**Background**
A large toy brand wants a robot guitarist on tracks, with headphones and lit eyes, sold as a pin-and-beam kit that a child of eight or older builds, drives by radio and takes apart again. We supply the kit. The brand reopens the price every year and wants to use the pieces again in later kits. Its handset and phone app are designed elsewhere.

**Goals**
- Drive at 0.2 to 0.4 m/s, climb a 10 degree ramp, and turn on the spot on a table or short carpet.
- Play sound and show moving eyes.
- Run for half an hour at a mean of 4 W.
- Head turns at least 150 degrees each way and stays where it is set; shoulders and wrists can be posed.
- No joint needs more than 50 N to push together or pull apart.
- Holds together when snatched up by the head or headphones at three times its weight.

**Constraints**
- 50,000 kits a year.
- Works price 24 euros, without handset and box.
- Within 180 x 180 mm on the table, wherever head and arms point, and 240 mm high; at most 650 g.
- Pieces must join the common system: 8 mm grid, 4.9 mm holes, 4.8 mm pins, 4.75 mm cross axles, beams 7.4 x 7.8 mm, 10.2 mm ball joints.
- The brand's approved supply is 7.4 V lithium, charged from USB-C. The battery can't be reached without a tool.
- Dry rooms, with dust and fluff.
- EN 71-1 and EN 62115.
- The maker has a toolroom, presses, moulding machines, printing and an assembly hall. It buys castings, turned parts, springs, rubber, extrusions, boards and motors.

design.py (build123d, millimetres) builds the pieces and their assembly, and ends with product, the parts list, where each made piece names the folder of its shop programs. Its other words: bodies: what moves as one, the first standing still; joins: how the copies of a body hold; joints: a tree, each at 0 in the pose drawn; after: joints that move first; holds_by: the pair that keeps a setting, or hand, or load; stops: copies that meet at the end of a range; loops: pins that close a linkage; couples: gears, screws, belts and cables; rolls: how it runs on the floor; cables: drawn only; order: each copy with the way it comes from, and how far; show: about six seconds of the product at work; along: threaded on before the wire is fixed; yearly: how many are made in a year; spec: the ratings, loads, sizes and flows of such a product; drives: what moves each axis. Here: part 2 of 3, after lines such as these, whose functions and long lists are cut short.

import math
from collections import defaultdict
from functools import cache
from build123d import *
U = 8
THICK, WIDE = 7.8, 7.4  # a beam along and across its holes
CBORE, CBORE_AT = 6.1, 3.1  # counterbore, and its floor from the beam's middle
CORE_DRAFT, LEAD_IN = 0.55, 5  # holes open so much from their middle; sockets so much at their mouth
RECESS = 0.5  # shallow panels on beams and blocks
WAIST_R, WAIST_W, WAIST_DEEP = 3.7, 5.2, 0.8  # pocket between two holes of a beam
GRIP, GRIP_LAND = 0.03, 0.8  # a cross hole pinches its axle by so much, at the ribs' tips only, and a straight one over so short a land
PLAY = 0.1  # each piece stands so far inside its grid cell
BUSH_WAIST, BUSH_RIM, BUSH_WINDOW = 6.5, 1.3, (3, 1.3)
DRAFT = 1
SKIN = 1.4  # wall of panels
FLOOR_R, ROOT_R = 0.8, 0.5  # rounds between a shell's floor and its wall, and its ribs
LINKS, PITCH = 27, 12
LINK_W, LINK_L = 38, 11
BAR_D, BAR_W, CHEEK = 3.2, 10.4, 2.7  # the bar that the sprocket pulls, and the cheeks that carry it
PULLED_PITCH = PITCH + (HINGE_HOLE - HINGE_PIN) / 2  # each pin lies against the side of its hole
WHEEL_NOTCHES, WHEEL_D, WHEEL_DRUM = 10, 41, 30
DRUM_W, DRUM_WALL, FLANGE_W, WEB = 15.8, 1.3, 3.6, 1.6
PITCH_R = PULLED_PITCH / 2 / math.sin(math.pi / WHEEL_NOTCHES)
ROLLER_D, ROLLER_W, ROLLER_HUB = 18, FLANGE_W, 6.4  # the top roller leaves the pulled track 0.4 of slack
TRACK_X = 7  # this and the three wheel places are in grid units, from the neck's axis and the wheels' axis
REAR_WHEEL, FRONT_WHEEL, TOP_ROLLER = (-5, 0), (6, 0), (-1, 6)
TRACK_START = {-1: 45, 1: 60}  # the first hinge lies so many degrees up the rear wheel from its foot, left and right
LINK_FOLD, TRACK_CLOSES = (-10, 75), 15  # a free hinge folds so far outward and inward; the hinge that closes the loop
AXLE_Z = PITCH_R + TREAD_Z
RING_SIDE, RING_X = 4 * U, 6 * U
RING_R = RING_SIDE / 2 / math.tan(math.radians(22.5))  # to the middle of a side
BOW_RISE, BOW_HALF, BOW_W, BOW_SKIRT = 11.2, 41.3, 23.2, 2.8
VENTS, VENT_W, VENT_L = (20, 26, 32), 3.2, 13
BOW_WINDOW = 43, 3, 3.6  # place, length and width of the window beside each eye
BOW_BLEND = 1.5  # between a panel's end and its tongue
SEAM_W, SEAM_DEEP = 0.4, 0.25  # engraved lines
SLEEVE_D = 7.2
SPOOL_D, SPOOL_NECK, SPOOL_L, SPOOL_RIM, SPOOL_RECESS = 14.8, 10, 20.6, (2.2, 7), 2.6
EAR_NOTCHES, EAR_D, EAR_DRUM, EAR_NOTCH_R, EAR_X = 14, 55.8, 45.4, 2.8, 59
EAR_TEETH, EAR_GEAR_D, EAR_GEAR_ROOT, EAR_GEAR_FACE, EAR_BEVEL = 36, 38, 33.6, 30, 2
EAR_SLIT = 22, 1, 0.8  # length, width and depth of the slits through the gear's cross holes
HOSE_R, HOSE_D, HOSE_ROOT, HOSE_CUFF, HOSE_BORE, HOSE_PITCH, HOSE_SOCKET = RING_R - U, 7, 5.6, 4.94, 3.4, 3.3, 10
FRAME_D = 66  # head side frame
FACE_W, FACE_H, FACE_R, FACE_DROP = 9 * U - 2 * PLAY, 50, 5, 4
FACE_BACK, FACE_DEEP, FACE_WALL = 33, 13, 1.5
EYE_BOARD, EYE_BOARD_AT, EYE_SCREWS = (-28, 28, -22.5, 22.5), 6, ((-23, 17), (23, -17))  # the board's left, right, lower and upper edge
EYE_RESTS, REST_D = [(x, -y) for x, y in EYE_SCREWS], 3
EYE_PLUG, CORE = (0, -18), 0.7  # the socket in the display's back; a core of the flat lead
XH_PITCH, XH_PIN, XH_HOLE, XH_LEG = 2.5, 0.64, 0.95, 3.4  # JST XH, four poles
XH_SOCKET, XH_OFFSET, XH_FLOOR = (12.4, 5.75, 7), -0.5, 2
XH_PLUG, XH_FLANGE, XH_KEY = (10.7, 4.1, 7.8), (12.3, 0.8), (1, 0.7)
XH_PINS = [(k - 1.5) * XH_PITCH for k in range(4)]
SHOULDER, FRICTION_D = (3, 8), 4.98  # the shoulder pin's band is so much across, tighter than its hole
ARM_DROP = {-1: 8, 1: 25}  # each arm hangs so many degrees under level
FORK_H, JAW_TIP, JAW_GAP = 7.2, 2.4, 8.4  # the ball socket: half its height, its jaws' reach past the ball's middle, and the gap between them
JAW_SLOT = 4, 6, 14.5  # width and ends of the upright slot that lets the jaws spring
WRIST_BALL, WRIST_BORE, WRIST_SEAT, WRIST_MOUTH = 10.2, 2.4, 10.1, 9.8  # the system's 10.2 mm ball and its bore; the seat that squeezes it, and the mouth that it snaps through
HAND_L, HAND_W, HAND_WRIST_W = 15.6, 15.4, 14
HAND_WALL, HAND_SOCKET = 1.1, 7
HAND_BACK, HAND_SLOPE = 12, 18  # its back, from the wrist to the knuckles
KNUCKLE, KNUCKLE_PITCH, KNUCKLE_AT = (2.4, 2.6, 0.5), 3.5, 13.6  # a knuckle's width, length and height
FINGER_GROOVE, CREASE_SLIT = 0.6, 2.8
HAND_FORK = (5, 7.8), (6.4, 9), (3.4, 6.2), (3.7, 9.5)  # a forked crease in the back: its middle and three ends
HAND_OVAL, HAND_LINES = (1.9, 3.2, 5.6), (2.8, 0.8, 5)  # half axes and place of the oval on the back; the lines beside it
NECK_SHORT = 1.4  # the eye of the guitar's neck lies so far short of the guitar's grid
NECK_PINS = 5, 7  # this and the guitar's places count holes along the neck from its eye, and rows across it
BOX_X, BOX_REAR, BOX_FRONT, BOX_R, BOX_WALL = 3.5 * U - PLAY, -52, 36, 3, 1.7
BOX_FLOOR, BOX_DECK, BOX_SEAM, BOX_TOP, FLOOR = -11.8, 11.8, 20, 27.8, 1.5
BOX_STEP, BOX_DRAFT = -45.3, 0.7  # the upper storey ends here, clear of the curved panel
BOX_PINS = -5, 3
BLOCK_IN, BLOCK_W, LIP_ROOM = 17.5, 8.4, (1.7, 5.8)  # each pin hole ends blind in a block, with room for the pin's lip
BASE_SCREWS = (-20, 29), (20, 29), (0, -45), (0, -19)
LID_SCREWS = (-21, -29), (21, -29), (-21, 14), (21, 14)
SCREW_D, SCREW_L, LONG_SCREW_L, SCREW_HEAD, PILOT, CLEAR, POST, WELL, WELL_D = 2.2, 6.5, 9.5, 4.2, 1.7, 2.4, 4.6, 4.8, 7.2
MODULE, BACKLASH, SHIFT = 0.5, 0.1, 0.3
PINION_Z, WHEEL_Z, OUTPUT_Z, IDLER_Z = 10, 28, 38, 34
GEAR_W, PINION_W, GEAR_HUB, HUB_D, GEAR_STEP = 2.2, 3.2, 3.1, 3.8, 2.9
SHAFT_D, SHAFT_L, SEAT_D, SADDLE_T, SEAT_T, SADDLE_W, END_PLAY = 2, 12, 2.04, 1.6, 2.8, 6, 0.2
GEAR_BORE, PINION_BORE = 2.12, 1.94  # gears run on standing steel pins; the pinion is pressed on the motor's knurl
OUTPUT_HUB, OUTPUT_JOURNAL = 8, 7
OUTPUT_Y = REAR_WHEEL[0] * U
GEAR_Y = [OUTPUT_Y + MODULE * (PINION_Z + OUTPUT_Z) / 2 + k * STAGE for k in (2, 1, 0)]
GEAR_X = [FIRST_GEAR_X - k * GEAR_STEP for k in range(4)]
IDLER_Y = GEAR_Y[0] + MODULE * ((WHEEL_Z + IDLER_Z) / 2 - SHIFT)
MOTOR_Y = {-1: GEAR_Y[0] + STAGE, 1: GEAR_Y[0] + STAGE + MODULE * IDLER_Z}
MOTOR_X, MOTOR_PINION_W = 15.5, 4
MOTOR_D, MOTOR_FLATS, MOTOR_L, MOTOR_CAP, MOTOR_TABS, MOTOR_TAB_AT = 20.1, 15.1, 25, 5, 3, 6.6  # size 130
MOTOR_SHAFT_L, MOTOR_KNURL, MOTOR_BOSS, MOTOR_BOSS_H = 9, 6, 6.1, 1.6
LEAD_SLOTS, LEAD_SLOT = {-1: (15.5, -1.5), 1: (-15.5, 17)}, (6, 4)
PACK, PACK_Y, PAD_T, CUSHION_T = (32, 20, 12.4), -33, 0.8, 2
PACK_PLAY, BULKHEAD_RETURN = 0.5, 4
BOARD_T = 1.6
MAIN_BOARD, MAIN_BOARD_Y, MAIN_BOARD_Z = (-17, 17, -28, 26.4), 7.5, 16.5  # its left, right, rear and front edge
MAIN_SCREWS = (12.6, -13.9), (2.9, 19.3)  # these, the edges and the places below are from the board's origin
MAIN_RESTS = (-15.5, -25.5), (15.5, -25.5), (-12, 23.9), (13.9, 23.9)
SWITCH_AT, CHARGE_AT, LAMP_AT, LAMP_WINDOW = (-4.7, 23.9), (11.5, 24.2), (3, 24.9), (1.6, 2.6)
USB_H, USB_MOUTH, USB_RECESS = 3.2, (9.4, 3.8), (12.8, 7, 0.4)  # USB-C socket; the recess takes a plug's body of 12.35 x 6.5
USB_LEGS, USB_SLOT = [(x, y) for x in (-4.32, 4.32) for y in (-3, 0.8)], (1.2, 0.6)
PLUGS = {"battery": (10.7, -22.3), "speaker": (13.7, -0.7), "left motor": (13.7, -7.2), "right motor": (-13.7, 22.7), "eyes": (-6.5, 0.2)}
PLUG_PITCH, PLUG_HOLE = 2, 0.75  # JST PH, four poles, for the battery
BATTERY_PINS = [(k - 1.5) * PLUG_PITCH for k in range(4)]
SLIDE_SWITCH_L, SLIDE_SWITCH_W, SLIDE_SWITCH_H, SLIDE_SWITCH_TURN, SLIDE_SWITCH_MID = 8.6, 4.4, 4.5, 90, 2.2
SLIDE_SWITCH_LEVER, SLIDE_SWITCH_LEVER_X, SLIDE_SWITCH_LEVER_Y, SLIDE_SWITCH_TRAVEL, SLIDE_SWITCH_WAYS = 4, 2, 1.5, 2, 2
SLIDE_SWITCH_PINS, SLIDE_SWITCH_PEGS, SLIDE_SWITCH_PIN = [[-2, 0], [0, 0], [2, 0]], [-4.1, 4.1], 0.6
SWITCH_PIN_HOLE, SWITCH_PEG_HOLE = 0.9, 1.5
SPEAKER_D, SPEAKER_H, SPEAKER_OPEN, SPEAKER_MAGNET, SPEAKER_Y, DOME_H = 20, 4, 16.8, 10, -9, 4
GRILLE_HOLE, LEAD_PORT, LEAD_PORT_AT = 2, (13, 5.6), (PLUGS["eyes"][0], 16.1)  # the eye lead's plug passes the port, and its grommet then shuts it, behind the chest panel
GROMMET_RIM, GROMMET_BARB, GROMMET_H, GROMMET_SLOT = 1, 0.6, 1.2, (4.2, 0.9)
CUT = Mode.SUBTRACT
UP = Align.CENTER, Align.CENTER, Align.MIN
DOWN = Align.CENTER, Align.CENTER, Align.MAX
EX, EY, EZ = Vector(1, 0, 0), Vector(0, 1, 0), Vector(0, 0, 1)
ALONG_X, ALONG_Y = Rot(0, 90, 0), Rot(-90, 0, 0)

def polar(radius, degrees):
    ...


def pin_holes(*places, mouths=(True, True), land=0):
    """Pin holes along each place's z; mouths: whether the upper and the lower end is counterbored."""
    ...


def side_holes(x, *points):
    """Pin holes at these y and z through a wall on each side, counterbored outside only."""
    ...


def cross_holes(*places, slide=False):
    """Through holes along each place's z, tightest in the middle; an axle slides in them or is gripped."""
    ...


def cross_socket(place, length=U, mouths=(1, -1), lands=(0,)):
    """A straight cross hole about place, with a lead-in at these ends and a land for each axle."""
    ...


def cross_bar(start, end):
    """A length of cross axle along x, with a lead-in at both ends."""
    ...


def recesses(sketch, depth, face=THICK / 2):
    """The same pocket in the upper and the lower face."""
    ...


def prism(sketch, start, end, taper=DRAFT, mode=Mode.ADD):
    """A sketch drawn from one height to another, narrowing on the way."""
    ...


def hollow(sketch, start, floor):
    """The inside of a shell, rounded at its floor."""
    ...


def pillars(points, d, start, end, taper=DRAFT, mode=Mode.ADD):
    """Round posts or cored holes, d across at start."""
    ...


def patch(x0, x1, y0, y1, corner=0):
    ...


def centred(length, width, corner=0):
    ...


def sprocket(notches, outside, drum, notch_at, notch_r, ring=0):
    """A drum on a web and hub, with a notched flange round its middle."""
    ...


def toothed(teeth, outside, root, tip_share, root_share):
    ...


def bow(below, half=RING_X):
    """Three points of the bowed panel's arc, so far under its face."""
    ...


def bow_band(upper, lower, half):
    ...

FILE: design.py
def bowed_panel(vents):
    """Spans the two rings; its eyes lie along y at z = 0, and its face bows out to +z."""
    with BuildPart() as part:
        extrude(bow_band(0, BOW_SKIRT, BOW_HALF + BOW_BLEND + 0.2), BOW_W, both=True)
        with BuildSketch() as plan:
            Rectangle(2 * RING_X, THICK - 3 * PLAY)
            RectangleRounded(2 * BOW_HALF, BOW_W, 1)
            fillet([corner for corner in plan.vertices() if abs(corner.X) < RING_X - 1 and abs(corner.Y) < THICK / 2], BOW_BLEND)
        extrude(amount=2 * U, mode=Mode.INTERSECT)
        with BuildPart():  # a tongue to each eye
            with BuildSketch(Plane.XZ):
                with BuildLine():
                    root = BOW_HALF - 1
                    ThreePointArc(bow(0.05, root)[2], bow(0.05, RING_X - U / 2)[2], bow(0.05)[2])
                    Polyline(bow(0.05)[2], (RING_X, 0), (RING_X - 2.6, -2.6), bow(BOW_SKIRT - 0.05, root)[2], bow(0.05, root)[2])
                make_face()
                with Locations((RING_X, 0)):
                    Circle(U / 2)
                mirror(about=Plane.YZ)
            extrude(amount=U, both=True)
            extrude(patch(-2 * RING_X, 2 * RING_X, -THICK / 2, THICK / 2), U, both=True, taper=DRAFT, mode=Mode.INTERSECT)
        extrude(bow_band(SKIN + 0.1, U, BOW_HALF - SKIN), BOW_W / 2 - SKIN, both=True, mode=CUT)
        with BuildPart():  # ribs across the hollow, where the vents lie
            with BuildSketch():
                with Locations(*[(side * x, 0) for x in VENTS for side in (1, -1)]):
                    Rectangle(VENT_W, BOW_W - SKIN)
            extrude(amount=2 * U)
            extrude(bow_band(SKIN / 2, SKIN + 0.1 + RECESS, BOW_HALF), BOW_W / 2, both=True, mode=Mode.INTERSECT)
        if vents:
            with BuildPart(mode=CUT):
                with BuildSketch():
                    with Locations(*[(side * x, 0) for x in vents for side in (1, -1)]):
                        RectangleRounded(VENT_W, VENT_L, 0.5)
                extrude(amount=2 * U)
                extrude(bow_band(-1, RECESS, BOW_HALF), BOW_W / 2, both=True, mode=Mode.INTERSECT)
        at, length, width = BOW_WINDOW
        for side in (1, -1):
            prism(patch(side * (at - length / 2), side * (at + length / 2), -width / 2, width / 2), U, 2.6, DRAFT, CUT)
        pin_holes(*[Pos(x, 0, 0) * ALONG_Y for x in (-RING_X, RING_X)])
    return part.part


def make_bowed_panel():
    return bowed_panel(VENTS)


def make_plain_panel():
    return bowed_panel(())


def make_spool():
    """The purple double roller on the head's rods; its bore grips the sleeve in the middle only."""
    (near, far), end, bore, neck, rim = SPOOL_RIM, SPOOL_L / 2, (SLEEVE_D - GRIP) / 2, SPOOL_NECK / 2, SPOOL_D / 2
    with BuildPart() as part:
        with BuildSketch():
            Polygon((0, bore), (GRIP_LAND / 2, bore), (end, bore + (end - GRIP_LAND / 2) * math.tan(math.radians(CORE_DRAFT))), (end, neck - 0.2), (far - SPOOL_RECESS, neck), (far - SPOOL_RECESS, rim - 1.2), (far, rim - 1.1), (far, rim),
                    (near, rim), (near - 0.2, neck), (0, neck), align=None)
            mirror(about=Plane.YZ)
        revolve(axis=Axis.X)
        with Locations(*[Location((side * end, 0, 0), (turn, 0, 0)) * Pos(0, neck, 0) for side in (1, -1) for turn in (0, 90, 180, 270)]):
            Box(2 * (end - far + SPOOL_RECESS - 0.5), 1, 1, mode=CUT)  # grooves along the necks
    return part.part


def make_ear_wheel():
    return sprocket(EAR_NOTCHES, EAR_D, EAR_DRUM, EAR_D / 2 - 1.2, EAR_NOTCH_R)


def make_ear_gear():
    """Double bevel gear of module 1; it meshes with nothing."""
    h, face = THICK / 2, EAR_GEAR_FACE / 2
    with BuildPart() as part:
        extrude(toothed(EAR_TEETH, EAR_GEAR_D, EAR_GEAR_ROOT, 0.3, 0.7), h, both=True, taper=3)
        with BuildSketch(Plane.XZ):
            tip = EAR_GEAR_D / 2 + 0.3
            Polygon((0, -h), (face + 1.2, -h), (tip, EAR_BEVEL + 0.4 - h), (tip, h - EAR_BEVEL - 0.4), (face + 1.2, h), (0, h), align=None)
        revolve(axis=Axis.Z, mode=Mode.INTERSECT)
        with BuildSketch() as dish:
            Circle(face)
            for turn in (0, 90):
                SlotOverall(2 * U + WIDE, WIDE - 0.4, rotation=turn, mode=CUT)
                Rectangle(2 * face, 1.2, rotation=turn, mode=CUT)
        recesses(dish.sketch, 2.9)
        length, width, depth = EAR_SLIT
        with BuildSketch() as slits:
            for turn in (0, 90):
                SlotOverall(length, width, rotation=turn)
        recesses(slits.sketch, depth)
        cross_holes(Location(), *PolarLocations(U, 4))
    return part.part


def ring_corner(k):
    """y and z of a corner of the head's rings, from the upper front one over the top to the rear."""
    return polar(RING_R / math.cos(math.radians(22.5)), 22.5 + 45 * k)


def make_head_frame():
    """Carries an ear's axle and the hose's socket; its three lugs are pinned to the ring."""
    lugs, socket = [ring_corner(k) for k in (0, 6, 7)], (HOSE_SOCKET, HOSE_R)
    with BuildPart() as part:
        with BuildSketch():
            Circle(FRAME_D / 2)
            Polygon((0, 0), *[ring_corner(k) for k in (6, 7, 0)], socket, align=None)
        extrude(amount=WEB / 2, both=True)
        with BuildSketch():
            Circle(FRAME_D / 2 - 0.3)
            Circle(FRAME_D / 2 - 0.3 - SKIN, mode=CUT)
            with GridLocations(0, WIDE - 1, 1, 2):
                Rectangle(FRAME_D - 2, 1.2)
            Rectangle(1.2, FRAME_D - 2)
            for k in (0, 6, 7):
                with Locations(Location(Vector(ring_corner(k)) * 0.86, 22.5 + 45 * k)):
                    Rectangle(U, 1.2)
        extrude(amount=2.8, both=True)
        for end in (THICK / 2, -THICK / 2):
            pillars([*lugs, socket], WIDE, 0, end)
            pillars([(0, 0)], U, 0, end)
        pin_holes(*[Pos(x, y, 0) for x, y in lugs])
        cross_holes(Location(), Pos(*socket, 0))
    return part.part


def make_ribbed_hose():
    """Lies in the xy plane about the head's axis, from the socket at the top round the rear to the bottom."""
    cuff, lead = HOSE_CUFF / 2, math.degrees(math.asin(U / 2 / HOSE_R))
    sweep_angle, straight = 180 - lead, HOSE_SOCKET - U / 2
    ribs = int(math.radians(sweep_angle) * HOSE_R / HOSE_PITCH)
    with BuildPart() as rib:
        with BuildSketch():
            with BuildLine():
                half = HOSE_PITCH / 2 - 0.35
                ThreePointArc((-half, HOSE_ROOT / 2 - 0.1), (0, HOSE_D / 2), (half, HOSE_ROOT / 2 - 0.1))
                Line((half, HOSE_ROOT / 2 - 0.1), (-half, HOSE_ROOT / 2 - 0.1))
            make_face()
        revolve(axis=Axis.X)
    with BuildPart() as part:
        with BuildSketch(Plane.YZ):
            with Locations((HOSE_R, 0)):
                Circle(HOSE_ROOT / 2)
                Circle(HOSE_BORE / 2, mode=CUT)
        revolve(axis=Axis.Z, revolution_arc=sweep_angle - 1)
        with Locations(Pos(0, HOSE_R, 0) * ALONG_X):
            Cylinder(HOSE_ROOT / 2, straight, align=UP)
            Cylinder(cuff, straight + U - 1, align=UP)
            Cylinder(HOSE_BORE / 2, straight + U, align=UP, mode=CUT)
        with Locations(Pos(-U / 2 - 1, -HOSE_R, 0) * ALONG_X):
            Cylinder(cuff, U, align=UP)
            Cylinder(HOSE_BORE / 2, U, align=UP, mode=CUT)
        with Locations(*[Rot(0, 0, (k + 0.5) * (sweep_angle - 2) / ribs) * Pos(0, HOSE_R, 0) for k in range(ribs)], *[(x, HOSE_R, 0) for x in (straight * 0.25, straight * 0.75)]):
            add(rib.part)
    return part.part


def face_outline(inset):
    return patch(inset - FACE_W / 2, FACE_W / 2 - inset, inset - FACE_H / 2, FACE_H / 2 - inset, FACE_R - inset)


FACE_PINS = [(FACE_DROP + side * RING_SIDE / 2, RING_R - FACE_BACK) for side in (1, -1)]  # y and z of the display's side holes
FACE_SCREW_SEAT = FACE_DEEP - 0.6 - LONG_SCREW_L


def make_display_case():
    """A tray on z = 0 that opens to the front; y is up. The board's socket stands out through its back."""
    with BuildPart() as part:
        prism(face_outline(0), FACE_DEEP, 0, BOX_DRAFT)
        fillet(part.faces().sort_by(Axis.Z)[0].edges(), FLOOR_R + 1)
        hollow(face_outline(FACE_WALL), FACE_DEEP, FLOOR)
        with BuildPart():  # blocks for the side holes
            for side in (1, -1):
                for y, z in FACE_PINS:
                    prism(patch(side * (4 * U - CBORE_AT), side * FACE_W, y - WIDE / 2, y + WIDE / 2), FLOOR - 2 * PLAY, z + WIDE / 2, BOX_DRAFT)
            prism(face_outline(0.5), FACE_DEEP, 0, BOX_DRAFT, Mode.INTERSECT)
        side_holes(4 * U, *FACE_PINS)
        pillars(EYE_SCREWS, WELL_D + 0.2, FLOOR / 2, EYE_BOARD_AT)
        pillars(EYE_SCREWS, WELL + 0.2, 0, FACE_SCREW_SEAT, DRAFT, CUT)
        pillars(EYE_SCREWS, CLEAR, 0, EYE_BOARD_AT, 0, CUT)
        pillars(EYE_RESTS, REST_D, FLOOR / 2, EYE_BOARD_AT)
        prism(Pos(EYE_PLUG[0], EYE_PLUG[1] + XH_OFFSET) * centred(XH_SOCKET[0] + 0.8, XH_SOCKET[1] + 0.8, 0.5), FLOOR, 0, DRAFT, CUT)
    return part.part


def make_display_window():
    """In the case's coordinates; its four posts press the board on the case's."""
    board = EYE_BOARD_AT + BOARD_T
    with BuildPart() as part:
        prism(face_outline(0), FACE_DEEP + PLAY, FACE_DEEP + PLAY + FLOOR)
        chamfer(part.faces().sort_by(Axis.Z)[-1].edges(), 0.6)
        prism(face_outline(FACE_WALL + 0.2), FACE_DEEP + PLAY, FACE_DEEP - 1.5)
        prism(face_outline(FACE_WALL + 1.4), FACE_DEEP - 1.5, FACE_DEEP + PLAY, DRAFT, CUT)
        pillars(EYE_SCREWS, POST + 0.2, FACE_DEEP + PLAY, board)
        pillars(EYE_SCREWS, PILOT, board, FACE_DEEP, 0, CUT)
        pillars(EYE_RESTS, REST_D - 1, FACE_DEEP + PLAY, board)
    return part.part


def circuit_board(edges, screws):
    prism(patch(*edges), 0, BOARD_T, 0)
    pillars(screws, CLEAR, 0, BOARD_T, 0, CUT)


def make_eye_board():
    with BuildPart() as part:
        circuit_board(EYE_BOARD, EYE_SCREWS)
        pillars([(EYE_PLUG[0] + x, EYE_PLUG[1]) for x in XH_PINS], XH_HOLE, 0, BOARD_T, 0, CUT)
    return part.part


# ---------------------------------------------------------------- arms and guitar


def make_arm():
    """The system's ball socket connector: a waisted eye with a cross hole along x, and two jaws round a ball's seat two units along y."""
    seat, (width, first, last) = 2 * U, JAW_SLOT
    with BuildPart() as part:
        extrude(patch(-THICK / 2, THICK / 2, -U, U), WIDE / 2, both=True, taper=DRAFT)
        with BuildSketch(Plane.YZ):
            with Locations((U, 0)):
                SlotOverall(2 * U + WIDE - 0.1, WIDE - 0.1)
        extrude(amount=U, both=True, mode=Mode.INTERSECT)
        with BuildSketch(Plane.XY.rotated((90, 0, 0))):  # the eye's waist
            add(patch(BUSH_RIM - THICK / 2, THICK / 2 - BUSH_RIM, BUSH_WAIST / 2, U / 2))
        revolve(axis=Axis.X, revolution_arc=180, mode=CUT)
        with BuildSketch():
            add(patch(-THICK / 2, THICK / 2, U, seat + JAW_TIP))
            with Locations((0, U)):
                Circle(THICK / 2)
        extrude(amount=FORK_H, both=True, taper=DRAFT)
        with BuildSketch() as slot:
            with Locations((0, (first + last) / 2)):
                SlotOverall(last - first, width, rotation=90)
        for end in (U, -U):
            prism(slot.sketch, 0, end, -CORE_DRAFT, CUT)
        with BuildSketch(Plane.YZ) as gap:
            with Locations((seat + U / 2, 0)):
                SlotCenterToCenter(U, JAW_GAP)
        extrude(gap.sketch, U, both=True, mode=CUT)
        with BuildSketch() as half:  # the seat, and a lead-in to its mouth
            with BuildLine():
                arc = CenterArc((0, seat), WRIST_SEAT / 2, -90, 90 + math.degrees(math.acos(WRIST_MOUTH / WRIST_SEAT)))
                Polyline(arc @ 1, (WRIST_BALL / 2 + 2 * PLAY, seat + JAW_TIP), (0, seat + JAW_TIP), arc @ 0)
            make_face()
        revolve(half.sketch, Axis.Y, mode=CUT)
        cross_socket(ALONG_X)
    return part.part


def make_wrist_ball():
    """A ball, cored along z, with a cross end along x for the hand."""
    with BuildPart() as part:
        Sphere(WRIST_BALL / 2)
        add(cross_bar(WRIST_BALL / 4, WRIST_BALL / 2 + HAND_SOCKET - PLAY))
        for end in (WRIST_BALL, -WRIST_BALL):
            pillars([(0, 0)], WRIST_BORE, 0, end, -CORE_DRAFT, CUT)
    return part.part


def stroke(start, end, width=SEAM_W):
    """An engraved line, in the sketch that is being drawn."""
    with Locations(Location((Vector(start) + Vector(end)) / 2, math.degrees(math.atan2(end[1] - start[1], end[0] - start[0])))):
        SlotCenterToCenter(math.dist(start, end), width)


def hand_side(inset):
    """All that lies so far under the hand's back, seen along x."""
    run, rise = polar(HAND_BACK, HAND_SLOPE)
    with BuildSketch(Plane.YZ) as section:
        Polygon((-1, -U), (HAND_L + 1, -U), (HAND_L + 1, THICK / 2 + rise - inset), (run, THICK / 2 + rise - inset), (-1, THICK / 2 - rise / run - inset), align=None)
    return section.sketch


def make_hand():
    """A fist along y, with a cross hole in its wrist at the origin. Its engraved back looks to +z and rises to four knuckles; the palm is hollow."""
    (run, rise), (width, length, height), palm = polar(HAND_BACK, HAND_SLOPE), KNUCKLE, -THICK / 2
    top, back = THICK / 2 + rise, Plane.XY.rotated((HAND_SLOPE, 0, 0)).move(Pos(0, 0, THICK / 2))
    with BuildPart() as part:
        with BuildSketch() as plan:
            Polygon((-HAND_WRIST_W / 2, 0), (HAND_WRIST_W / 2, 0), (HAND_W / 2, run), (HAND_W / 2, HAND_L), (-HAND_W / 2, HAND_L), (-HAND_W / 2, run), align=None)
            fillet([corner for corner in plan.vertices() if abs(corner.Y - run) > 1], 0.8)
        prism(plan.sketch, palm, U, 0.6)
        extrude(hand_side(0), HAND_W, both=True, mode=Mode.INTERSECT)
        with BuildPart(mode=CUT) as room:
            prism(patch(HAND_WALL - HAND_WRIST_W / 2, HAND_WRIST_W / 2 - HAND_WALL, HAND_WALL, HAND_L - HAND_WALL), palm, U, 0.6)
            extrude(hand_side(HAND_WALL + PLAY), HAND_W, both=True, mode=Mode.INTERSECT)
            fillet([edge for edge in room.edges() if edge.center().Z > palm + PLAY], HAND_WALL / 2)
            prism(patch(-BUSH_WAIST / 2, BUSH_WAIST / 2, 0, HAND_SOCKET - PLAY), palm, U, -0.6, CUT)
        with BuildSketch(Plane.XY.offset(top)) as knuckles:
            with Locations((0, KNUCKLE_AT)):
                with GridLocations(KNUCKLE_PITCH, 0, 4, 1):
                    RectangleRounded(width, length, 0.8)
        extrude(knuckles.sketch, height)
        fillet(part.edges().group_by(Axis.Z)[-1], height - PLAY)
        pillars([(k * KNUCKLE_PITCH, HAND_L + PLAY) for k in (-1, 0, 1)], FINGER_GROOVE, palm, U, -0.6, CUT)
        with BuildSketch(back) as lines:
            (across, along, middle), (beside, first, last) = HAND_OVAL, HAND_LINES
            with Locations((0, middle)):
                Ellipse(across + SEAM_W / 2, along + SEAM_W / 2)
                Ellipse(across - SEAM_W / 2, along - SEAM_W / 2, mode=CUT)
            stroke((-across / 3, middle + along / 2), (across / 3, middle + along / 2))
            stroke((-HAND_W / 2, HAND_BACK - SEAM_W), (HAND_W / 2, HAND_BACK - SEAM_W))
            for side in (1, -1):
                stroke((side * beside, first), (side * beside, last))
                stroke((side * (HAND_W / 2 - CREASE_SLIT), HAND_BACK - SEAM_W), (side * HAND_W / 2, HAND_BACK - SEAM_W), FINGER_GROOVE)
                for x, y in HAND_FORK[1:]:
                    stroke((side * HAND_FORK[0][0], HAND_FORK[0][1]), (side * x, y))
        extrude(lines.sketch, SEAM_DEEP, dir=-EZ, mode=CUT)
        cross_socket(Pos(0, HAND_SOCKET / 2, 0) * Rot(0, 45, 0) * ALONG_Y, HAND_SOCKET, mouths=(-1,))
    return part.part


def make_guitar_neck():
    """A link with an open eye at its tip, a slot for the nut and sunk frets."""
    pins = [k * U - NECK_SHORT for k in NECK_PINS]
    with BuildPart() as part:
        with BuildSketch():
            with Locations((pins[1] / 2, 0)):
                SlotCenterToCenter(pins[1], WIDE)
        extrude(amount=THICK / 2, both=True, taper=DRAFT)
        pin_holes(*[Pos(x, 0, 0) for x in (0, *pins)])
        for x in (U, 2 * U, 3 * U, sum(pins) / 2):
            recesses(patch(x - U / 2 + 0.65, x + U / 2 - 0.65, 0.2 - WAIST_W / 2, WAIST_W / 2 - 0.2, 1), 2.6)
        recesses(patch(3.5 * U + 0.65, pins[0] - U / 2 - 0.65, 0.2 - WAIST_W / 2, WAIST_W / 2 - 0.2, 1), 2.6)
        with Locations((U, 0, 0)):
            Box(1.2, WAIST_W - 1, U, mode=CUT)
    return part.part


# ---------------------------------------------------------------- power module


@cache
def spur(teeth, shift, turn=0.0):
    """Involute teeth of 20 degrees; the first one points along x, turned on by so many pitches."""
    pitch, pressure = MODULE * teeth / 2, math.radians(20)
    base, tip, root = pitch * math.cos(pressure), pitch + MODULE * (1 + shift), pitch - MODULE * (1.25 - shift)
    involute = lambda angle: math.tan(angle) - angle
    half = lambda r: math.degrees((MODULE * (math.pi / 2 + 2 * shift * math.tan(pressure)) - BACKLASH / 2) / (2 * pitch) + involute(pressure) - involute(math.acos(min(base / r, 1))))
    start = max(base, root)
    with BuildSketch() as outline:
        with BuildLine():
            for k in range(teeth):
                middle = (k + turn) * 360 / teeth
                for side in (1, -1):
                    ThreePointArc(*[polar(r, middle + side * half(r)) for r in (start, (start + tip) / 2, tip)])
                    if start > root:
                        Line(polar(root, middle + side * half(root)), polar(start, middle + side * half(start)))
                Line(polar(tip, middle - half(tip)), polar(tip, middle + half(tip)))
                Line(polar(root, middle + half(root)), polar(root, middle + 360 / teeth - half(root)))
        make_face()
    return outline.sketch


def shaft_bore(start, end, d=GEAR_BORE):
    pillars([(0, 0)], d, start, end, 0, CUT)
    for mouth, way in ((start, 1), (end, -1)):
        pillars([(0, 0)], SHAFT_D + 0.4, mouth, mouth + way * 0.3, 45, CUT)


def make_motor_pinion():
    with BuildPart() as part:
        prism(spur(PINION_Z, SHIFT), 0, MOTOR_PINION_W, 0)
        shaft_bore(0, MOTOR_PINION_W, PINION_BORE)
    return part.part


def make_double_gear():
    """The wheel stands on z = 0, with the pinion under it and the hub above."""
    with BuildPart() as part:
        prism(spur(WHEEL_Z, -SHIFT, 0.5), 0, GEAR_W, 0)
        prism(spur(PINION_Z, SHIFT), 0, -PINION_W, 0)
        pillars([(0, 0)], HUB_D, GEAR_W, GEAR_W + GEAR_HUB, 0.6)
        shaft_bore(-PINION_W, GEAR_W + GEAR_HUB)
    return part.part


def make_idler_gear():
    with BuildPart() as part:
        prism(spur(IDLER_Z, 0), 0, GEAR_W, 0)
        pillars([(0, 0)], HUB_D, 0, -PINION_W, 0.6)
        pillars([(0, 0)], HUB_D, GEAR_W, GEAR_W + GEAR_HUB, 0.6)
        shaft_bore(-PINION_W, GEAR_W + GEAR_HUB)
    return part.part


OUTPUT_L = BOX_X - GEAR_X[3]
OUTPUT_SHOULDER = OUTPUT_L - BOX_WALL - END_PLAY


def make_output_gear():
    """Its hub runs in the module's wall and ends in a socket for a cross axle."""
    with BuildPart() as part:
        prism(spur(OUTPUT_Z, -SHIFT, 0.5), 0, GEAR_W, 0)
        pillars([(0, 0)], OUTPUT_HUB + 0.1, GEAR_W, OUTPUT_SHOULDER, 0.55)
        pillars([(0, 0)], OUTPUT_JOURNAL, OUTPUT_SHOULDER, OUTPUT_L, 0)
        pillars([(0, 0)], OUTPUT_JOURNAL, 0, -SADDLE_T - 2 * END_PLAY, 0)
        pillars([(0, 0)], OUTPUT_JOURNAL - 2.4, -SADDLE_T - 2 * END_PLAY, OUTPUT_L - U - 1.2, DRAFT, CUT)
        cross_socket(Pos(0, 0, OUTPUT_L - U / 2), mouths=(1,))
    return part.part


def box_outline(inset, rear=BOX_REAR):
    return patch(inset - BOX_X, BOX_X - inset, rear + inset, BOX_FRONT - inset, BOX_R - inset / 2)


def shaft_places(side):
    """Inner face of the wheel and y of each gear that runs on a steel pin."""
    return [*zip(GEAR_X, GEAR_Y), *([(GEAR_X[0], IDLER_Y)] if side > 0 else [])]


def gear_cradles(floor):
    """Half of the gearbox, from a floor to the shafts' plane: saddles for the gears and cradles for the motors."""
    def saddle(x0, x1, y0, y1):
        prism(patch(x0, x1, y0, y1), 0, floor, -0.55)

    def seat(x0, x1, y, d):
        with Locations(Pos((x0 + x1) / 2, y, 0) * ALONG_X):
            Cylinder(d / 2, abs(x1 - x0), mode=CUT)

    for s in (1, -1):
        for x, y in shaft_places(s):
            inner, outer = x - PINION_W - END_PLAY, x + GEAR_W + GEAR_HUB + END_PLAY
            saddle(s * inner, s * (inner - SEAT_T), y - SADDLE_W / 2, y + SADDLE_W / 2)
            saddle(s * outer, s * min(outer + SEAT_T, BOX_X - 1), y - SADDLE_W / 2, y + SADDLE_W / 2)
        thrust = GEAR_X[3] - END_PLAY
        saddle(s * thrust, s * (thrust - SADDLE_T), OUTPUT_Y - OUTPUT_JOURNAL + 1.5, OUTPUT_Y + OUTPUT_JOURNAL - 1.5)
        y, rear = MOTOR_Y[s], MOTOR_X - MOTOR_L - END_PLAY
        for side in (1, -1):
            saddle(s * rear, s * (rear - SADDLE_T), y + side * 3.4, y + side * 6.4)
    saddle(-SADDLE_T / 2, SADDLE_T / 2, MOTOR_Y[-1] - MOTOR_FLATS / 2 - SKIN, MOTOR_Y[1] + MOTOR_FLATS / 2 + SKIN)
    for s in (1, -1):
        extrude(Plane((s * (MOTOR_X + 2 * END_PLAY), MOTOR_Y[s], 0), EZ, -s * EX) * motor_can(-PLAY), MOTOR_L + 2 * END_PLAY, mode=CUT)
        saddle(s * (MOTOR_X + PLAY), s * (MOTOR_X + MOTOR_BOSS_H), MOTOR_Y[s] - 5.5, MOTOR_Y[s] + 5.5)
        seat(s * (MOTOR_X - 1), s * (MOTOR_X + 2), MOTOR_Y[s], MOTOR_BOSS + PLAY)
        seat(s * (GEAR_X[3] - 3), s * (BOX_X + 1), OUTPUT_Y, OUTPUT_JOURNAL + 2 * PLAY)
        for x, y in shaft_places(s):
            middle = x + (GEAR_W + GEAR_HUB - PINION_W) / 2
            seat(s * (middle - SHAFT_L / 2 - END_PLAY), s * (middle + SHAFT_L / 2 + END_PLAY), y, SEAT_D)


def screw_wells(points, outside, seam):
    """Tubes from a shell's outer face to its seam, each with a floor for the screw's head and a socket for the post."""
    way = 1 if seam > outside else -1
    pillars(points, WELL_D + 0.3, outside + way * FLOOR / 2, seam, BOX_DRAFT)
    pillars(points, WELL + 0.3, outside, seam - way * (1 + SKIN), BOX_DRAFT, CUT)
    pillars(points, POST + 2 * PLAY, seam, seam - way, 0, CUT)
    pillars(points, CLEAR, outside, seam, 0, CUT)


def screw_posts(points, root, top):
    pillars(points, POST, top, root, -0.55)
    pillars(points, PILOT + 0.05, top, root, CORE_DRAFT, CUT)


BOARD_TOP = MAIN_BOARD_Z + BOARD_T
FRONT_OPENINGS = [  # x, z, width and height for the switch's lever, the charge lamp and the charging socket, and the plug's recess with its depth; all lie across the seam of deck and lid
    (SWITCH_AT[0], BOARD_TOP + SLIDE_SWITCH_MID, SLIDE_SWITCH_LEVER_X + SLIDE_SWITCH_TRAVEL + 1, SLIDE_SWITCH_LEVER_Y + 1.2),
    (LAMP_AT[0], BOARD_TOP + USB_H / 2, *LAMP_WINDOW),
    (CHARGE_AT[0], BOARD_TOP + USB_H / 2, *USB_MOUTH),
    (CHARGE_AT[0], BOARD_TOP + USB_H / 2, *USB_RECESS),
]


def front_opening(x, z, width, height, depth=BOX_WALL):
    """Widest at the seam, so that the mould's halves shut on a slant."""
    side = [(width / 2, z - height / 2), (width / 2 + 0.3, BOX_SEAM), (width / 2, z + height / 2)]
    with BuildSketch(Plane.XZ.offset(depth + 0.25 - BOX_FRONT)) as outline:
        Polygon(*[(x + dx, up) for dx, up in side], *[(x - dx, up) for dx, up in reversed(side)], align=None)
    return outline.sketch


def front_openings():
    for opening in FRONT_OPENINGS:
        extrude(front_opening(*opening), U, dir=EY, mode=CUT)


def make_module_base():
    with BuildPart() as part:
        prism(box_outline(0), 0, BOX_FLOOR, BOX_DRAFT)
        fillet(part.faces().sort_by(Axis.Z)[0].edges(), FLOOR_R + 1)
        hollow(box_outline(BOX_WALL), 0, BOX_FLOOR + FLOOR)
        gear_cradles(BOX_FLOOR + FLOOR / 2)
        screw_wells(BASE_SCREWS, BOX_FLOOR, 0)
    return part.part


def deck_rib(sketch, top):
    """A rib or block on the deck, rounded at its root."""
    with BuildPart() as rib:
        with BuildSketch() as ground:
            offset(sketch, ROOT_R + PLAY, kind=Kind.INTERSECTION)
        prism(ground.sketch, BOX_DECK, BOX_DECK - ROOT_R, 0)
        prism(sketch, BOX_DECK, top, BOX_DRAFT)
        fillet(rib.faces().filter_by(Plane.XY).sort_by(Axis.Z)[1].inner_wires()[0].edges(), ROOT_R)
        prism(box_outline(BOX_WALL / 2, BOX_STEP), 0, BOX_SEAM, 0, Mode.INTERSECT)
    add(rib.part)

def make_module_deck():
    """Shuts the gearbox, and carries battery and board above it, with a bulkhead between them."""
    pack_x, pack_front, hole_z, catch = PACK[0] / 2 + PACK_PLAY, PACK_Y + PACK[1] / 2 + PACK_PLAY, 2 * U, 3 * U - CBORE_AT + PLAY
    top = hole_z + WIDE / 2
    with BuildPart() as part:
        prism(box_outline(0), 0, BOX_DECK, BOX_DRAFT)
        prism(box_outline(BOX_DECK * math.tan(math.radians(BOX_DRAFT)), BOX_STEP), BOX_DECK, BOX_SEAM, BOX_DRAFT)
        hollow(box_outline(BOX_WALL), 0, BOX_DECK - FLOOR)
        hollow(box_outline(BOX_WALL, BOX_STEP), BOX_SEAM, BOX_DECK)
        gear_cradles(BOX_DECK - FLOOR / 2)
        screw_posts(BASE_SCREWS, BOX_DECK - FLOOR, -1)
        screw_posts(LID_SCREWS, BOX_DECK, BOX_SEAM + 1)
        screw_posts([(x, MAIN_BOARD_Y + y) for x, y in MAIN_SCREWS], BOX_DECK - 0.7, MAIN_BOARD_Z)
        pillars([(x, MAIN_BOARD_Y + y) for x, y in MAIN_RESTS], 2.4, MAIN_BOARD_Z, BOX_DECK, -DRAFT)
        for s in (1, -1):
            for y in BOX_PINS:
                deck_rib(patch(s * BLOCK_IN, s * (BOX_X - 1), y * U - BLOCK_W / 2, y * U + BLOCK_W / 2), top)
                prism(patch(s * (catch - LIP_ROOM[0]), s * catch, y * U - LIP_ROOM[1] / 2, y * U + LIP_ROOM[1] / 2), top, hole_z - LIP_ROOM[1] / 2, BOX_DRAFT, CUT)
            deck_rib(patch(s * pack_x, s * (pack_x + FLOOR), PACK_Y - 5, pack_front - 1), BOX_DECK + 2)
            with Locations((*LEAD_SLOTS[s], BOX_DECK - FLOOR / 2)):
                Box(*LEAD_SLOT, FLOOR, mode=CUT)
        side_holes(3 * U, *[(y * U, hole_z) for y in BOX_PINS])
        with BuildSketch() as bulkhead:
            add(patch(-pack_x - FLOOR, pack_x + FLOOR, pack_front + FLOOR - BULKHEAD_RETURN, pack_front + FLOOR))
            add(patch(-pack_x, pack_x, PACK_Y, pack_front, FLOOR_R), mode=CUT)
        deck_rib(bulkhead.sketch, top)
        front_openings()
    return part.part


SPEAKER_Z = BOX_TOP + DOME_H - FLOOR - 1


def make_module_lid():
    dome = [(0, SPEAKER_Y)]
    with BuildPart() as part:
        prism(box_outline(0.25, BOX_STEP), BOX_SEAM, BOX_TOP, BOX_DRAFT)
        fillet(part.faces().sort_by(Axis.Z)[-1].edges(), FLOOR_R + 1)
        pillars(dome, SPEAKER_D + 3.6, BOX_TOP, BOX_TOP + DOME_H)
        hollow(box_outline(BOX_WALL + 0.1, BOX_STEP), BOX_SEAM, BOX_TOP - FLOOR)
        pillars(dome, SPEAKER_D + 0.4, BOX_TOP - FLOOR, SPEAKER_Z, DRAFT, CUT)
        pillars(dome, SPEAKER_OPEN, SPEAKER_Z, SPEAKER_Z + 1, DRAFT, CUT)
        with Locations((0, SPEAKER_Y, BOX_TOP + DOME_H)):
            for radius, count in ((0, 1), (3.4, 6), (6.7, 12)):
                with PolarLocations(radius, count):
                    Cylinder(GRILLE_HOLE / 2, 2 * FLOOR + 0.2, mode=CUT)
        screw_wells(LID_SCREWS, BOX_TOP, BOX_SEAM)
        prism(Pos(*LEAD_PORT_AT) * centred(*LEAD_PORT, 1), BOX_TOP - FLOOR, BOX_TOP, -DRAFT, CUT)
        front_openings()
    return part.part


def make_main_board():
    with BuildPart() as part:
        circuit_board(MAIN_BOARD, MAIN_SCREWS)
        for offsets, d in (([x for x, _ in SLIDE_SWITCH_PINS], SWITCH_PIN_HOLE), (SLIDE_SWITCH_PEGS, SWITCH_PEG_HOLE)):
            pillars([(SWITCH_AT[0] + x, SWITCH_AT[1]) for x in offsets], d, 0, BOARD_T, 0, CUT)
        pillars([(PLUGS["battery"][0], PLUGS["battery"][1] + y) for y in BATTERY_PINS], PLUG_HOLE, 0, BOARD_T, 0, CUT)
        with BuildSketch():
            with Locations(*[(CHARGE_AT[0] + x, CHARGE_AT[1] + y) for x, y in USB_LEGS]):
                SlotOverall(*USB_SLOT, rotation=90)
        extrude(amount=BOARD_T, mode=CUT)
    return part.part


# ---------------------------------------------------------------- bought units


def motor_can(less):
    with BuildSketch() as outline:
        Circle((MOTOR_D - less) / 2)
        Rectangle(MOTOR_D + 1, MOTOR_FLATS - less, mode=Mode.INTERSECT)
    return outline.sketch


def make_motor():
    with BuildPart() as part:
        prism(motor_can(0), 0, MOTOR_CAP - MOTOR_L, 0)
        fillet(part.faces().sort_by(Axis.Z)[-1].edges(), 0.9)
        prism(motor_can(1), MOTOR_CAP - MOTOR_L, -MOTOR_L, 0)
        Cylinder(MOTOR_BOSS / 2, MOTOR_BOSS_H, align=UP)
        Cylinder(SHAFT_D / 2 + 0.02, 2 * MOTOR_BOSS_H + 2, mode=CUT)
        with Locations((0, 0, -MOTOR_L)):
            Cylinder(MOTOR_BOSS / 2, MOTOR_TABS / 2, align=DOWN)
            with GridLocations(2 * MOTOR_TAB_AT, 0, 2, 1):
                Box(0.4, 2, MOTOR_TABS, align=DOWN)
    return part.part


def make_motor_shaft():
    with BuildPart() as part:
        pillars([(0, 0)], SHAFT_D, -MOTOR_BOSS_H - 0.9, MOTOR_SHAFT_L, 0)
        chamfer(part.edges().group_by(Axis.Z)[-1], 0.2)
        with Locations((0, 0, MOTOR_SHAFT_L)):
            with PolarLocations(SHAFT_D / 2, 12):
                Box(0.2, 0.2, MOTOR_KNURL, rotation=(0, 0, 45), align=DOWN, mode=CUT)
    return part.part


def make_gear_shaft():
    with BuildPart() as part:
        Cylinder(SHAFT_D / 2, SHAFT_L, align=UP)
        chamfer(part.edges().filter_by(GeomType.CIRCLE), 0.2)
    return part.part


def screw(length):
    with BuildPart() as part:
        with BuildSketch(Plane.XZ):
            Polygon((0, -length), (0.2, -length), (SCREW_D / 2, 1.76 - length), (SCREW_D / 2, 0), (SCREW_HEAD / 2, 0), (SCREW_HEAD / 2, 1.06), (1.4, 1.8), (0, 1.8), align=None)
        revolve(axis=Axis.Z)
        with Locations((0, 0, 1.8)):
            for turn in (0, 90):
                Box(2, 0.5, 2, rotation=(0, 0, turn), mode=CUT)
    return part.part


def make_screw():
    return screw(SCREW_L)


def make_long_screw():
    return screw(LONG_SCREW_L)


def make_battery():
    """Two pouch cells and their protection board in one sleeve."""
    with BuildPart() as part:
        Box(*PACK, align=UP)
        fillet(part.edges(), 1.5)
    return part.part


def make_battery_pad():
    with BuildPart() as part:
        Box(PACK[0] - 6, PACK[1] - 4, PAD_T, align=UP)
    return part.part


def make_battery_cushion():
    """At its free thickness; the lid squeezes it by a third."""
    with BuildPart() as part:
        Box(PACK[0] - 6, PACK[1] - 4, CUSHION_T, align=DOWN)
    return part.part


def make_lead_grommet():
    """Moulded on the eye lead; the lid's face lies at z = 0."""
    length, width = LEAD_PORT
    with BuildPart() as part:
        prism(centred(length + 2 * GROMMET_RIM, width + 2 * GROMMET_RIM, 2), 0, GROMMET_H, 10)
        prism(centred(length, width, 1), 0, -FLOOR, 0)
        prism(centred(length + 2 * GROMMET_BARB, width + 2 * GROMMET_BARB, 1.6), -FLOOR, -FLOOR - GROMMET_H, 35)
        prism(centred(*GROMMET_SLOT), GROMMET_H, -FLOOR - GROMMET_H, 0, CUT)
    return part.part


def xh_body(less):
    """Section of the plug, with two keys on one side."""
    with BuildSketch() as section:
        with Locations((0, XH_OFFSET)):
            Rectangle(XH_PLUG[0] - less, XH_PLUG[1] - less)
        with Locations(*[(x, XH_OFFSET + XH_PLUG[1] / 2) for x in (XH_PINS[0], XH_PINS[-1])]):
            Rectangle(XH_KEY[0] - less, 2 * XH_KEY[1] - less)
    return section.sketch


def make_eye_socket():
    with BuildPart() as part:
        with Locations((0, XH_OFFSET, 0)):
            Box(*XH_SOCKET, align=UP)
        prism(xh_body(0.02), XH_FLOOR, XH_SOCKET[2], 0, CUT)
        with Locations(*[(x, 0, -XH_LEG) for x in XH_PINS]):
            Box(XH_PIN, XH_PIN, XH_LEG + XH_SOCKET[2] - 1, align=UP)
    return part.part


def make_eye_plug():
    """In the socket's coordinates."""
    top = XH_FLOOR + XH_PLUG[2]
    with BuildPart() as part:
        prism(xh_body(0), XH_FLOOR, top, 0)
        with Locations((0, XH_OFFSET, top)):
            Box(XH_FLANGE[0], XH_PLUG[1], XH_FLANGE[1], align=DOWN)
        with Locations(*[(x, 0, XH_FLOOR) for x in XH_PINS]):
            Box(XH_PIN, XH_PIN, XH_SOCKET[2] - XH_FLOOR, align=UP, mode=CUT)
    return part.part


def make_speaker():
    with BuildPart() as part:
        with BuildSketch(Plane.XZ):
            Polygon((0, -SPEAKER_H), (SPEAKER_MAGNET / 2, -SPEAKER_H), (SPEAKER_MAGNET / 2, -2.5), (7.7, -2.5), (8.1, -1), (SPEAKER_D / 2, -1), (SPEAKER_D / 2, 0), (SPEAKER_OPEN / 2, 0),
                    (SPEAKER_OPEN / 2, -0.4), (3.6, -1.2), (0, -0.4), align=None)
        revolve(axis=Axis.Z)
    return part.part


def make_slide_switch_body():
    run = SLIDE_SWITCH_TRAVEL * (SLIDE_SWITCH_WAYS - 1)
    with BuildPart() as body:
        with Locations(Location((0, 0, SLIDE_SWITCH_MID), (SLIDE_SWITCH_TURN, 0, 0))):
            Box(SLIDE_SWITCH_L - 0.4, SLIDE_SWITCH_W - 0.4, SLIDE_SWITCH_H)  # base
            with Locations((0, 0, 0.4)):
                Box(SLIDE_SWITCH_L, SLIDE_SWITCH_W, SLIDE_SWITCH_H - 0.8)  # steel frame folded round it
            with Locations((0, 0, SLIDE_SWITCH_H / 2)):
                Box(SLIDE_SWITCH_LEVER_X + run + 0.2, SLIDE_SWITCH_LEVER_Y + 0.2, 2, mode=Mode.SUBTRACT)
        with Locations(*[(x, y, -1.2) for x, y in SLIDE_SWITCH_PINS]):
            Box(SLIDE_SWITCH_PIN, 0.4, 4)
        for x in SLIDE_SWITCH_PEGS:
            with Locations((x, 0, -1)):
                Box(0.3, 1.1, 4)
    return body.part


def make_slide_switch_lever():
    with BuildPart() as lever:  # drawn at the -x end of its travel
        with Locations(Location((-SLIDE_SWITCH_TRAVEL * (SLIDE_SWITCH_WAYS - 1) / 2, 0, SLIDE_SWITCH_MID), (SLIDE_SWITCH_TURN, 0, 0))):
            with Locations((0, 0, SLIDE_SWITCH_H / 2 - 0.95)):
                Box(SLIDE_SWITCH_LEVER_X, SLIDE_SWITCH_LEVER_Y, SLIDE_SWITCH_LEVER + 0.95, align=(Align.CENTER, Align.CENTER, Align.MIN))
    return lever.part


# ---------------------------------------------------------------- building instructions: each step lays a copy, names what it grips and the way it comes from

PLACES, BODIES, JOINS, ORDER = defaultdict(list), defaultdict(list, frame=[]), [], []
SIDES = {-1: "left", 1: "right"}
SNAPPING = "Pin", "Blue pin", "Long pin", "Four pin block", "Track link"


def cell(x, y, z):
    return Vector(x * U, y * U, AXLE_Z + z * U)


def at(point, x, z):
    return Plane(point, x_dir=x, z_dir=z).location


def lay(piece, place, grips=(), body="frame", how=None):
    PLACES[piece].append(place)
    copy = f"{piece}-{len(PLACES[piece])}"
    BODIES[body].append(copy)
    for other in grips:
        grip(copy, other, how)
    return copy


def grip(one, other, how=None):
    snaps = any(copy.rpartition("-")[0] in SNAPPING for copy in (one, other))
    JOINS.append([one, other, how or ("snap" if snaps else "press")])


def step(steps, copies, way, travel=40):
    steps.append({"put": copies, "from": list(way), "travel": travel} if way and any("put" in earlier for earlier in steps) else {"put": copies})


def put(steps, piece, place, way=None, grips=(), body="frame", how=None, travel=40):
    copy = lay(piece, place, grips, body, how)
    step(steps, [copy], way, travel)
    return copy


def put_group(steps, name, group, way, travel=40):
    steps.append({"group": name, "steps": group})
    step(steps, ["@" + name], way, travel)


def stick(steps, piece, point, way, grips=(), body="frame", heading=None, travel=40, across=None):
    """A pin, axle or bush that is pushed in along its own axis; a long pin's long end and a stop axle's head lie toward heading."""
    across = across or (EZ if abs(way.Z) < 1e-6 else EX if abs(way.X) < 1e-6 else EY)
    return put(steps, piece, at(point, heading or way, across), way, grips, body, travel=travel)


def rear_column(s):
    """The blocks and beams behind the middle post, strung on two axles and a block with four pins."""
    steps, x = [], 4 * s
    core = put(steps, "Long cross block", at(cell(x, -3, 4), EZ, EY))
    axles = [stick(steps, "Grey axle 5", cell(x, -4, 3), -EY, [core]), stick(steps, "Blue axle 4", cell(x, -3.5, 5), -EY, [core])]
    put(steps, "Beam 3", at(cell(x, -4, 4), EZ, EY), -EY)
    put(steps, "Long cross block", at(cell(x, -5, 4), EZ, EY), -EY, axles)
    tail = put(steps, "Cross block", at(cell(x, -6, 4), -EZ, EY), -EY, axles[:1])
    tie = put(steps, "Beam 6", at(cell(x, -2, 5.5), EZ, EY), EY)
    block = put(steps, "Four pin block", at(cell(x, -3, 7), EZ, EX), -EY, [tie])
    put(steps, "Beam 3", at(cell(x, -4, 7), EZ, EY), -EY, [block])
    stub = stick(steps, "Axle 3", cell(x, -4, 7), -EY)
    grip(stub, block, "press")
    stick(steps, "Bush", cell(x, -5, 7), -EY, [stub], across=EX)
    return steps, core, tail, block


def deck_pair(x, lower_piece, lower_place):
    """A beam of the neck's deck, pinned down on the one under it."""
    steps = []
    lower = put(steps, lower_piece, lower_place)
    pins = [stick(steps, "Pin", cell(x, y, 8.5), EZ, [lower]) for y in (0, 2)]
    upper = put(steps, "Cross hole beam", at(cell(x, 0, 9), EY, EZ), EZ, pins)
    return steps, lower, upper


def side_wall(s):
    """Three rails, their posts, two angle beams that keep them square, the rear column and the deck; returns the steps, the pins that point inward, the shoulder and the drive axle."""
    steps, out, inward = [], s * EX, {}
    upright = lambda x, y, z: at(cell(x * s, y, z), EZ, EX)
    level = lambda x, y, z: at(cell(x * s, y, z), EY, EX)
    rail = put(steps, "Beam 15", level(4, 0, 2))
    on_rail = {y: stick(steps, "Pin", cell(4.5 * s, y, 2), out, [rail]) for y in (-3, -1, 1, 6)}
    for y in BOX_PINS:
        on_rail[y] = stick(steps, "Long pin", cell(3.5 * s, y, 2), -out, [rail], heading=out)
    inward["module"] = [on_rail[y] for y in BOX_PINS]
    posts = {y: put(steps, piece, upright(5, y, z), out, [on_rail[y]]) for y, piece, z in ((-5, "Beam 3", 1), (3, "Beam 2", 2.5), (6, "Beam 3", 1))}
    for y, z, pins in ((-3, 0, [on_rail[-3]]), (-1, 2, [on_rail[-1], on_rail[1]])):
        posts[y] = put(steps, "Angle beam", at(cell(5 * s, y, z), EZ, -EX), out, pins)
    post_holes = {-5: [(-5, 1)], -3: [(-3, 0), (-1, 0), (-3, 1), (-3, 4)], -1: [(-1, 5)], 6: [(6, 1)]}
    on_post = {(y, z): stick(steps, "Pin", cell(4.5 * s, y, z), -out, [posts[post]]) for post, holes in post_holes.items() for y, z in holes}
    rails = [put(steps, "Beam 15", level(4, -1, z), -out, [pin for (_, height), pin in on_post.items() if height == z]) for z in (0, 1)]
    ties = {y: stick(steps, "Long pin", cell(5.5 * s, y, 3), out, [posts[y]], heading=-out) for y in (-1, 3)}
    put(steps, "Beam 5", level(6, 1, 3), out, ties.values())
    tall = {-1: put(steps, "Beam 6", upright(4, -1, 5.5), -out, [ties[-1], on_post[-1, 5]]), 3: put(steps, "Beam 6", upright(4, 3, 5.5), -out, [ties[3]])}
    column, core, tail, block = rear_column(s)
    put_group(steps, f"{SIDES[s]} rear column", column, -out)
    grip(core, on_post[-3, 4])
    deck_pin = stick(steps, "Blue pin", cell(3.5 * s, -1, 8), -out, [tall[-1]])
    pair, inner_lower, inner_upper = deck_pair(3 * s, "Cross hole beam", level(3, 1, 8))
    put_group(steps, f"{SIDES[s]} inner deck", pair, -out)
    grip(inner_lower, deck_pin)
    inward["turntable"] = [stick(steps, "Long pin", cell(2.5 * s, y, 9), -out, [inner_upper], heading=out) for y in (-1, 1)]
    pair, _, outer_upper = deck_pair(4 * s, "Beam 3", at(cell(4 * s, 1, 8), EY, EZ))
    put_group(steps, f"{SIDES[s]} outer deck", pair, out)
    for long_pin in inward["turntable"]:
        grip(outer_upper, long_pin)
    for name, holes in (("lower panel", [(rails[0], -8, 0), (rails[1], -8, 1)]), ("upper panel", [(rail, -7, 2), (tail, -6, 4)]), ("cowl", [(block, -3, 8)]), ("chest", [(tall[3], 3, 5), (tall[3], 3, 6)])):
        inward[name] = [stick(steps, "Pin", cell(3.5 * s, y, z), -out, [holder]) for holder, y, z in holes]
    shoulder = put(steps, "Shoulder pin", arm_swing(s) * at(cell(4.5 * s, *SHOULDER), -out, EZ), out, [inner_lower], f"{SIDES[s]} arm", "snap")
    for name, (y, z), piece, stop_axle in (("idler", FRONT_WHEEL, "Track wheel", "Tan stop axle 5"), ("roller", TOP_ROLLER, "Top roller", "Stop axle 5")):
        turn = wheel_turn(s, FRONT_WHEEL) if name == "idler" else 0
        spindle = put(steps, stop_axle, turned(cell(6 * s, y, z), turn, -out, EZ), -out, body=f"{SIDES[s]} {name}", travel=50)
        wheel_on(steps, s, spindle, (y, z), turn, piece, f"{SIDES[s]} {name}")
    turn = wheel_turn(s, REAR_WHEEL)
    spindle = put(steps, "Drive axle", turned(cell(3.5 * s, *REAR_WHEEL), turn, out, EZ), -out, body=f"{SIDES[s]} drive", travel=50)
    wheel_on(steps, s, spindle, REAR_WHEEL, turn, "Track wheel", f"{SIDES[s]} drive", "Half bush", 0.75)
    return steps, inward, shoulder, inner_lower, spindle


def turned(point, degrees, x, z):
    return Pos(point) * Rot(degrees, 0, 0) * at((0, 0, 0), x, z)


def wheel_on(steps, s, spindle, place, turn, piece, body, outer="Grey bush", beyond=1):
    """A wheel between two bushes."""
    for x, name, heading, up in ((TRACK_X - 1, "Bush", EX, EZ), (TRACK_X, piece, EY, EX), (TRACK_X + beyond, outer, EX, EZ)):
        put(steps, name, turned(cell(x * s, *place), turn, heading, up), s * EX, [spindle], body)


def arm_swing(s):
    pivot = cell(0, *SHOULDER)
    return Pos(pivot) * Rot(-ARM_DROP[s], 0, 0) * Pos(-pivot)


@cache
def track_hinges(start):
    """y and z of a track's hinges, with the first link on the rear wheel, start degrees up from its foot. The track is taut round both wheels, and its slack lifts it off the roller."""
    first, second = (tuple(Vector(REAR_WHEEL) * U + polar(PITCH_R, 270 - up))[:2] for up in (start, start - 360 / WHEEL_NOTCHES))

    def walk(lift):
        wheels = [(Vector(y * U, z * U + up), r) for (y, z), r, up in ((REAR_WHEEL, PITCH_R, 0), (FRONT_WHEEL, PITCH_R, 0), (TOP_ROLLER, (ROLLER_D + BAR_D) / 2, lift))]
        leaves = [math.degrees(math.atan2((b - a).Y, (b - a).X) - math.acos((ra - rb) / (b - a).length)) for (a, ra), (b, rb) in zip(wheels, wheels[1:] + wheels[:1])]
        path = [(cy + y, cz + z) for k, ((cy, cz, _), r) in enumerate(wheels) for n in range(61) for y, z in [polar(r, leaves[k - 1] + (leaves[k] - leaves[k - 1]) % 360 * n / 60)]] * 2
        points, k = [first, second], min(range(61), key=lambda n: math.dist(path[n], second))
        while len(points) < LINKS:
            while math.dist(path[k], points[-1]) < PULLED_PITCH:
                k += 1
            near, far = path[k - 1], path[k]
            for _ in range(20):
                middle = (near[0] + far[0]) / 2, (near[1] + far[1]) / 2
                near, far = (middle, far) if middle != points[-1] and (math.dist(middle, points[-1]) < PULLED_PITCH or math.dist(middle, path[k]) > math.dist(points[-1], path[k])) else (near, middle)
            points.append(near)
        return points

    low, high = 0, U / 4
    for _ in range(16):
        points = walk((low + high) / 2)
        low, high = ((low + high) / 2, high) if math.dist(points[-1], first) < PULLED_PITCH else (low, (low + high) / 2)
    return points


def track_folds(start):
    """The angle by which each hinge is folded inward."""
    hinges = track_hinges(start)
    slopes = [math.degrees(math.atan2(z1 - z0, y1 - y0)) for (y0, z0), (y1, z1) in zip(hinges, hinges[1:] + hinges[:1])]
    return [(slopes[k] - slopes[k - 1] + 180) % 360 - 180 for k in range(LINKS)]


def wheel_turn(s, wheel):
    """The angle at which a wheel's notches lie on its track's bars."""
    outermost = max(track_hinges(TRACK_START[s]), key=lambda p: p[0] * wheel[0])
    return math.degrees(math.atan2(outermost[1], outermost[0] - wheel[0] * U)) % (360 / WHEEL_NOTCHES)


def track(steps, s):
    """Each link is a body, hinged on its neighbour both ways from the first, which rides round the drive wheel."""
    hinges, folds, links, side = track_hinges(TRACK_START[s]), track_folds(TRACK_START[s]), [], SIDES[s]
    body = lambda k: f"{side} link {k % LINKS + 1}"
    TRACK_JOINTS.append(hinge(f"{side} wrap", body(0), cell(s * TRACK_X, *REAR_WHEEL)))
    for k, ((y0, z0), (y1, z1)) in enumerate(zip(hinges, hinges[1:] + hinges[:1])):
        outward = Vector(0, z1 - z0, y0 - y1).normalized()
        place = at((s * TRACK_X * U, (y0 + y1) / 2, AXLE_Z + (z0 + z1) / 2), EX, outward)
        links.append(lay("Track link", place, links[-1:] + (links[:1] if k == LINKS - 1 else []), body(k)))
        steps.append({"put": links[-1:], "path": [list(outward * PITCH), [s * 1.5 * LINK_W, 0, 0]]})
    pivot = lambda k: cell(s * TRACK_X, 0, 0) + (0, *hinges[k])
    for k, moves, on, axis in [(k, k, k - 1, EX) for k in range(1, TRACK_CLOSES)] + [(k % LINKS, k - 1, k, -EX) for k in range(LINKS, TRACK_CLOSES, -1)]:
        TRACK_JOINTS.append(hinge(f"{side} hinge {k + 1}", body(moves), pivot(k), axis, body(on), range=[round(end - folds[k], 1) for end in LINK_FOLD], limp=True))
    LOOPS.append({"between": [body(TRACK_CLOSES - 1), body(TRACK_CLOSES)], "at": list(pivot(TRACK_CLOSES)), "axis": list(EX)})
    COUPLES.append({"follows": f"{side} wrap", "drive": f"{side} track", "ratio": 1, "between": [links[0], wheel_of(f"{side} drive")]})


def wheel_of(body):
    return next(copy for copy in BODIES[body] if copy.startswith("Track wheel"))


GEAR_JOINTS, TRACK_JOINTS, LOOPS, COUPLES = [], [], [], []


def hinge(name, body, point, axis=EX, on="frame", **more):
    return {"name": name, "type": "hinge", "on": on, "moves": body, "at": list(point), "axis": list(axis), **more}
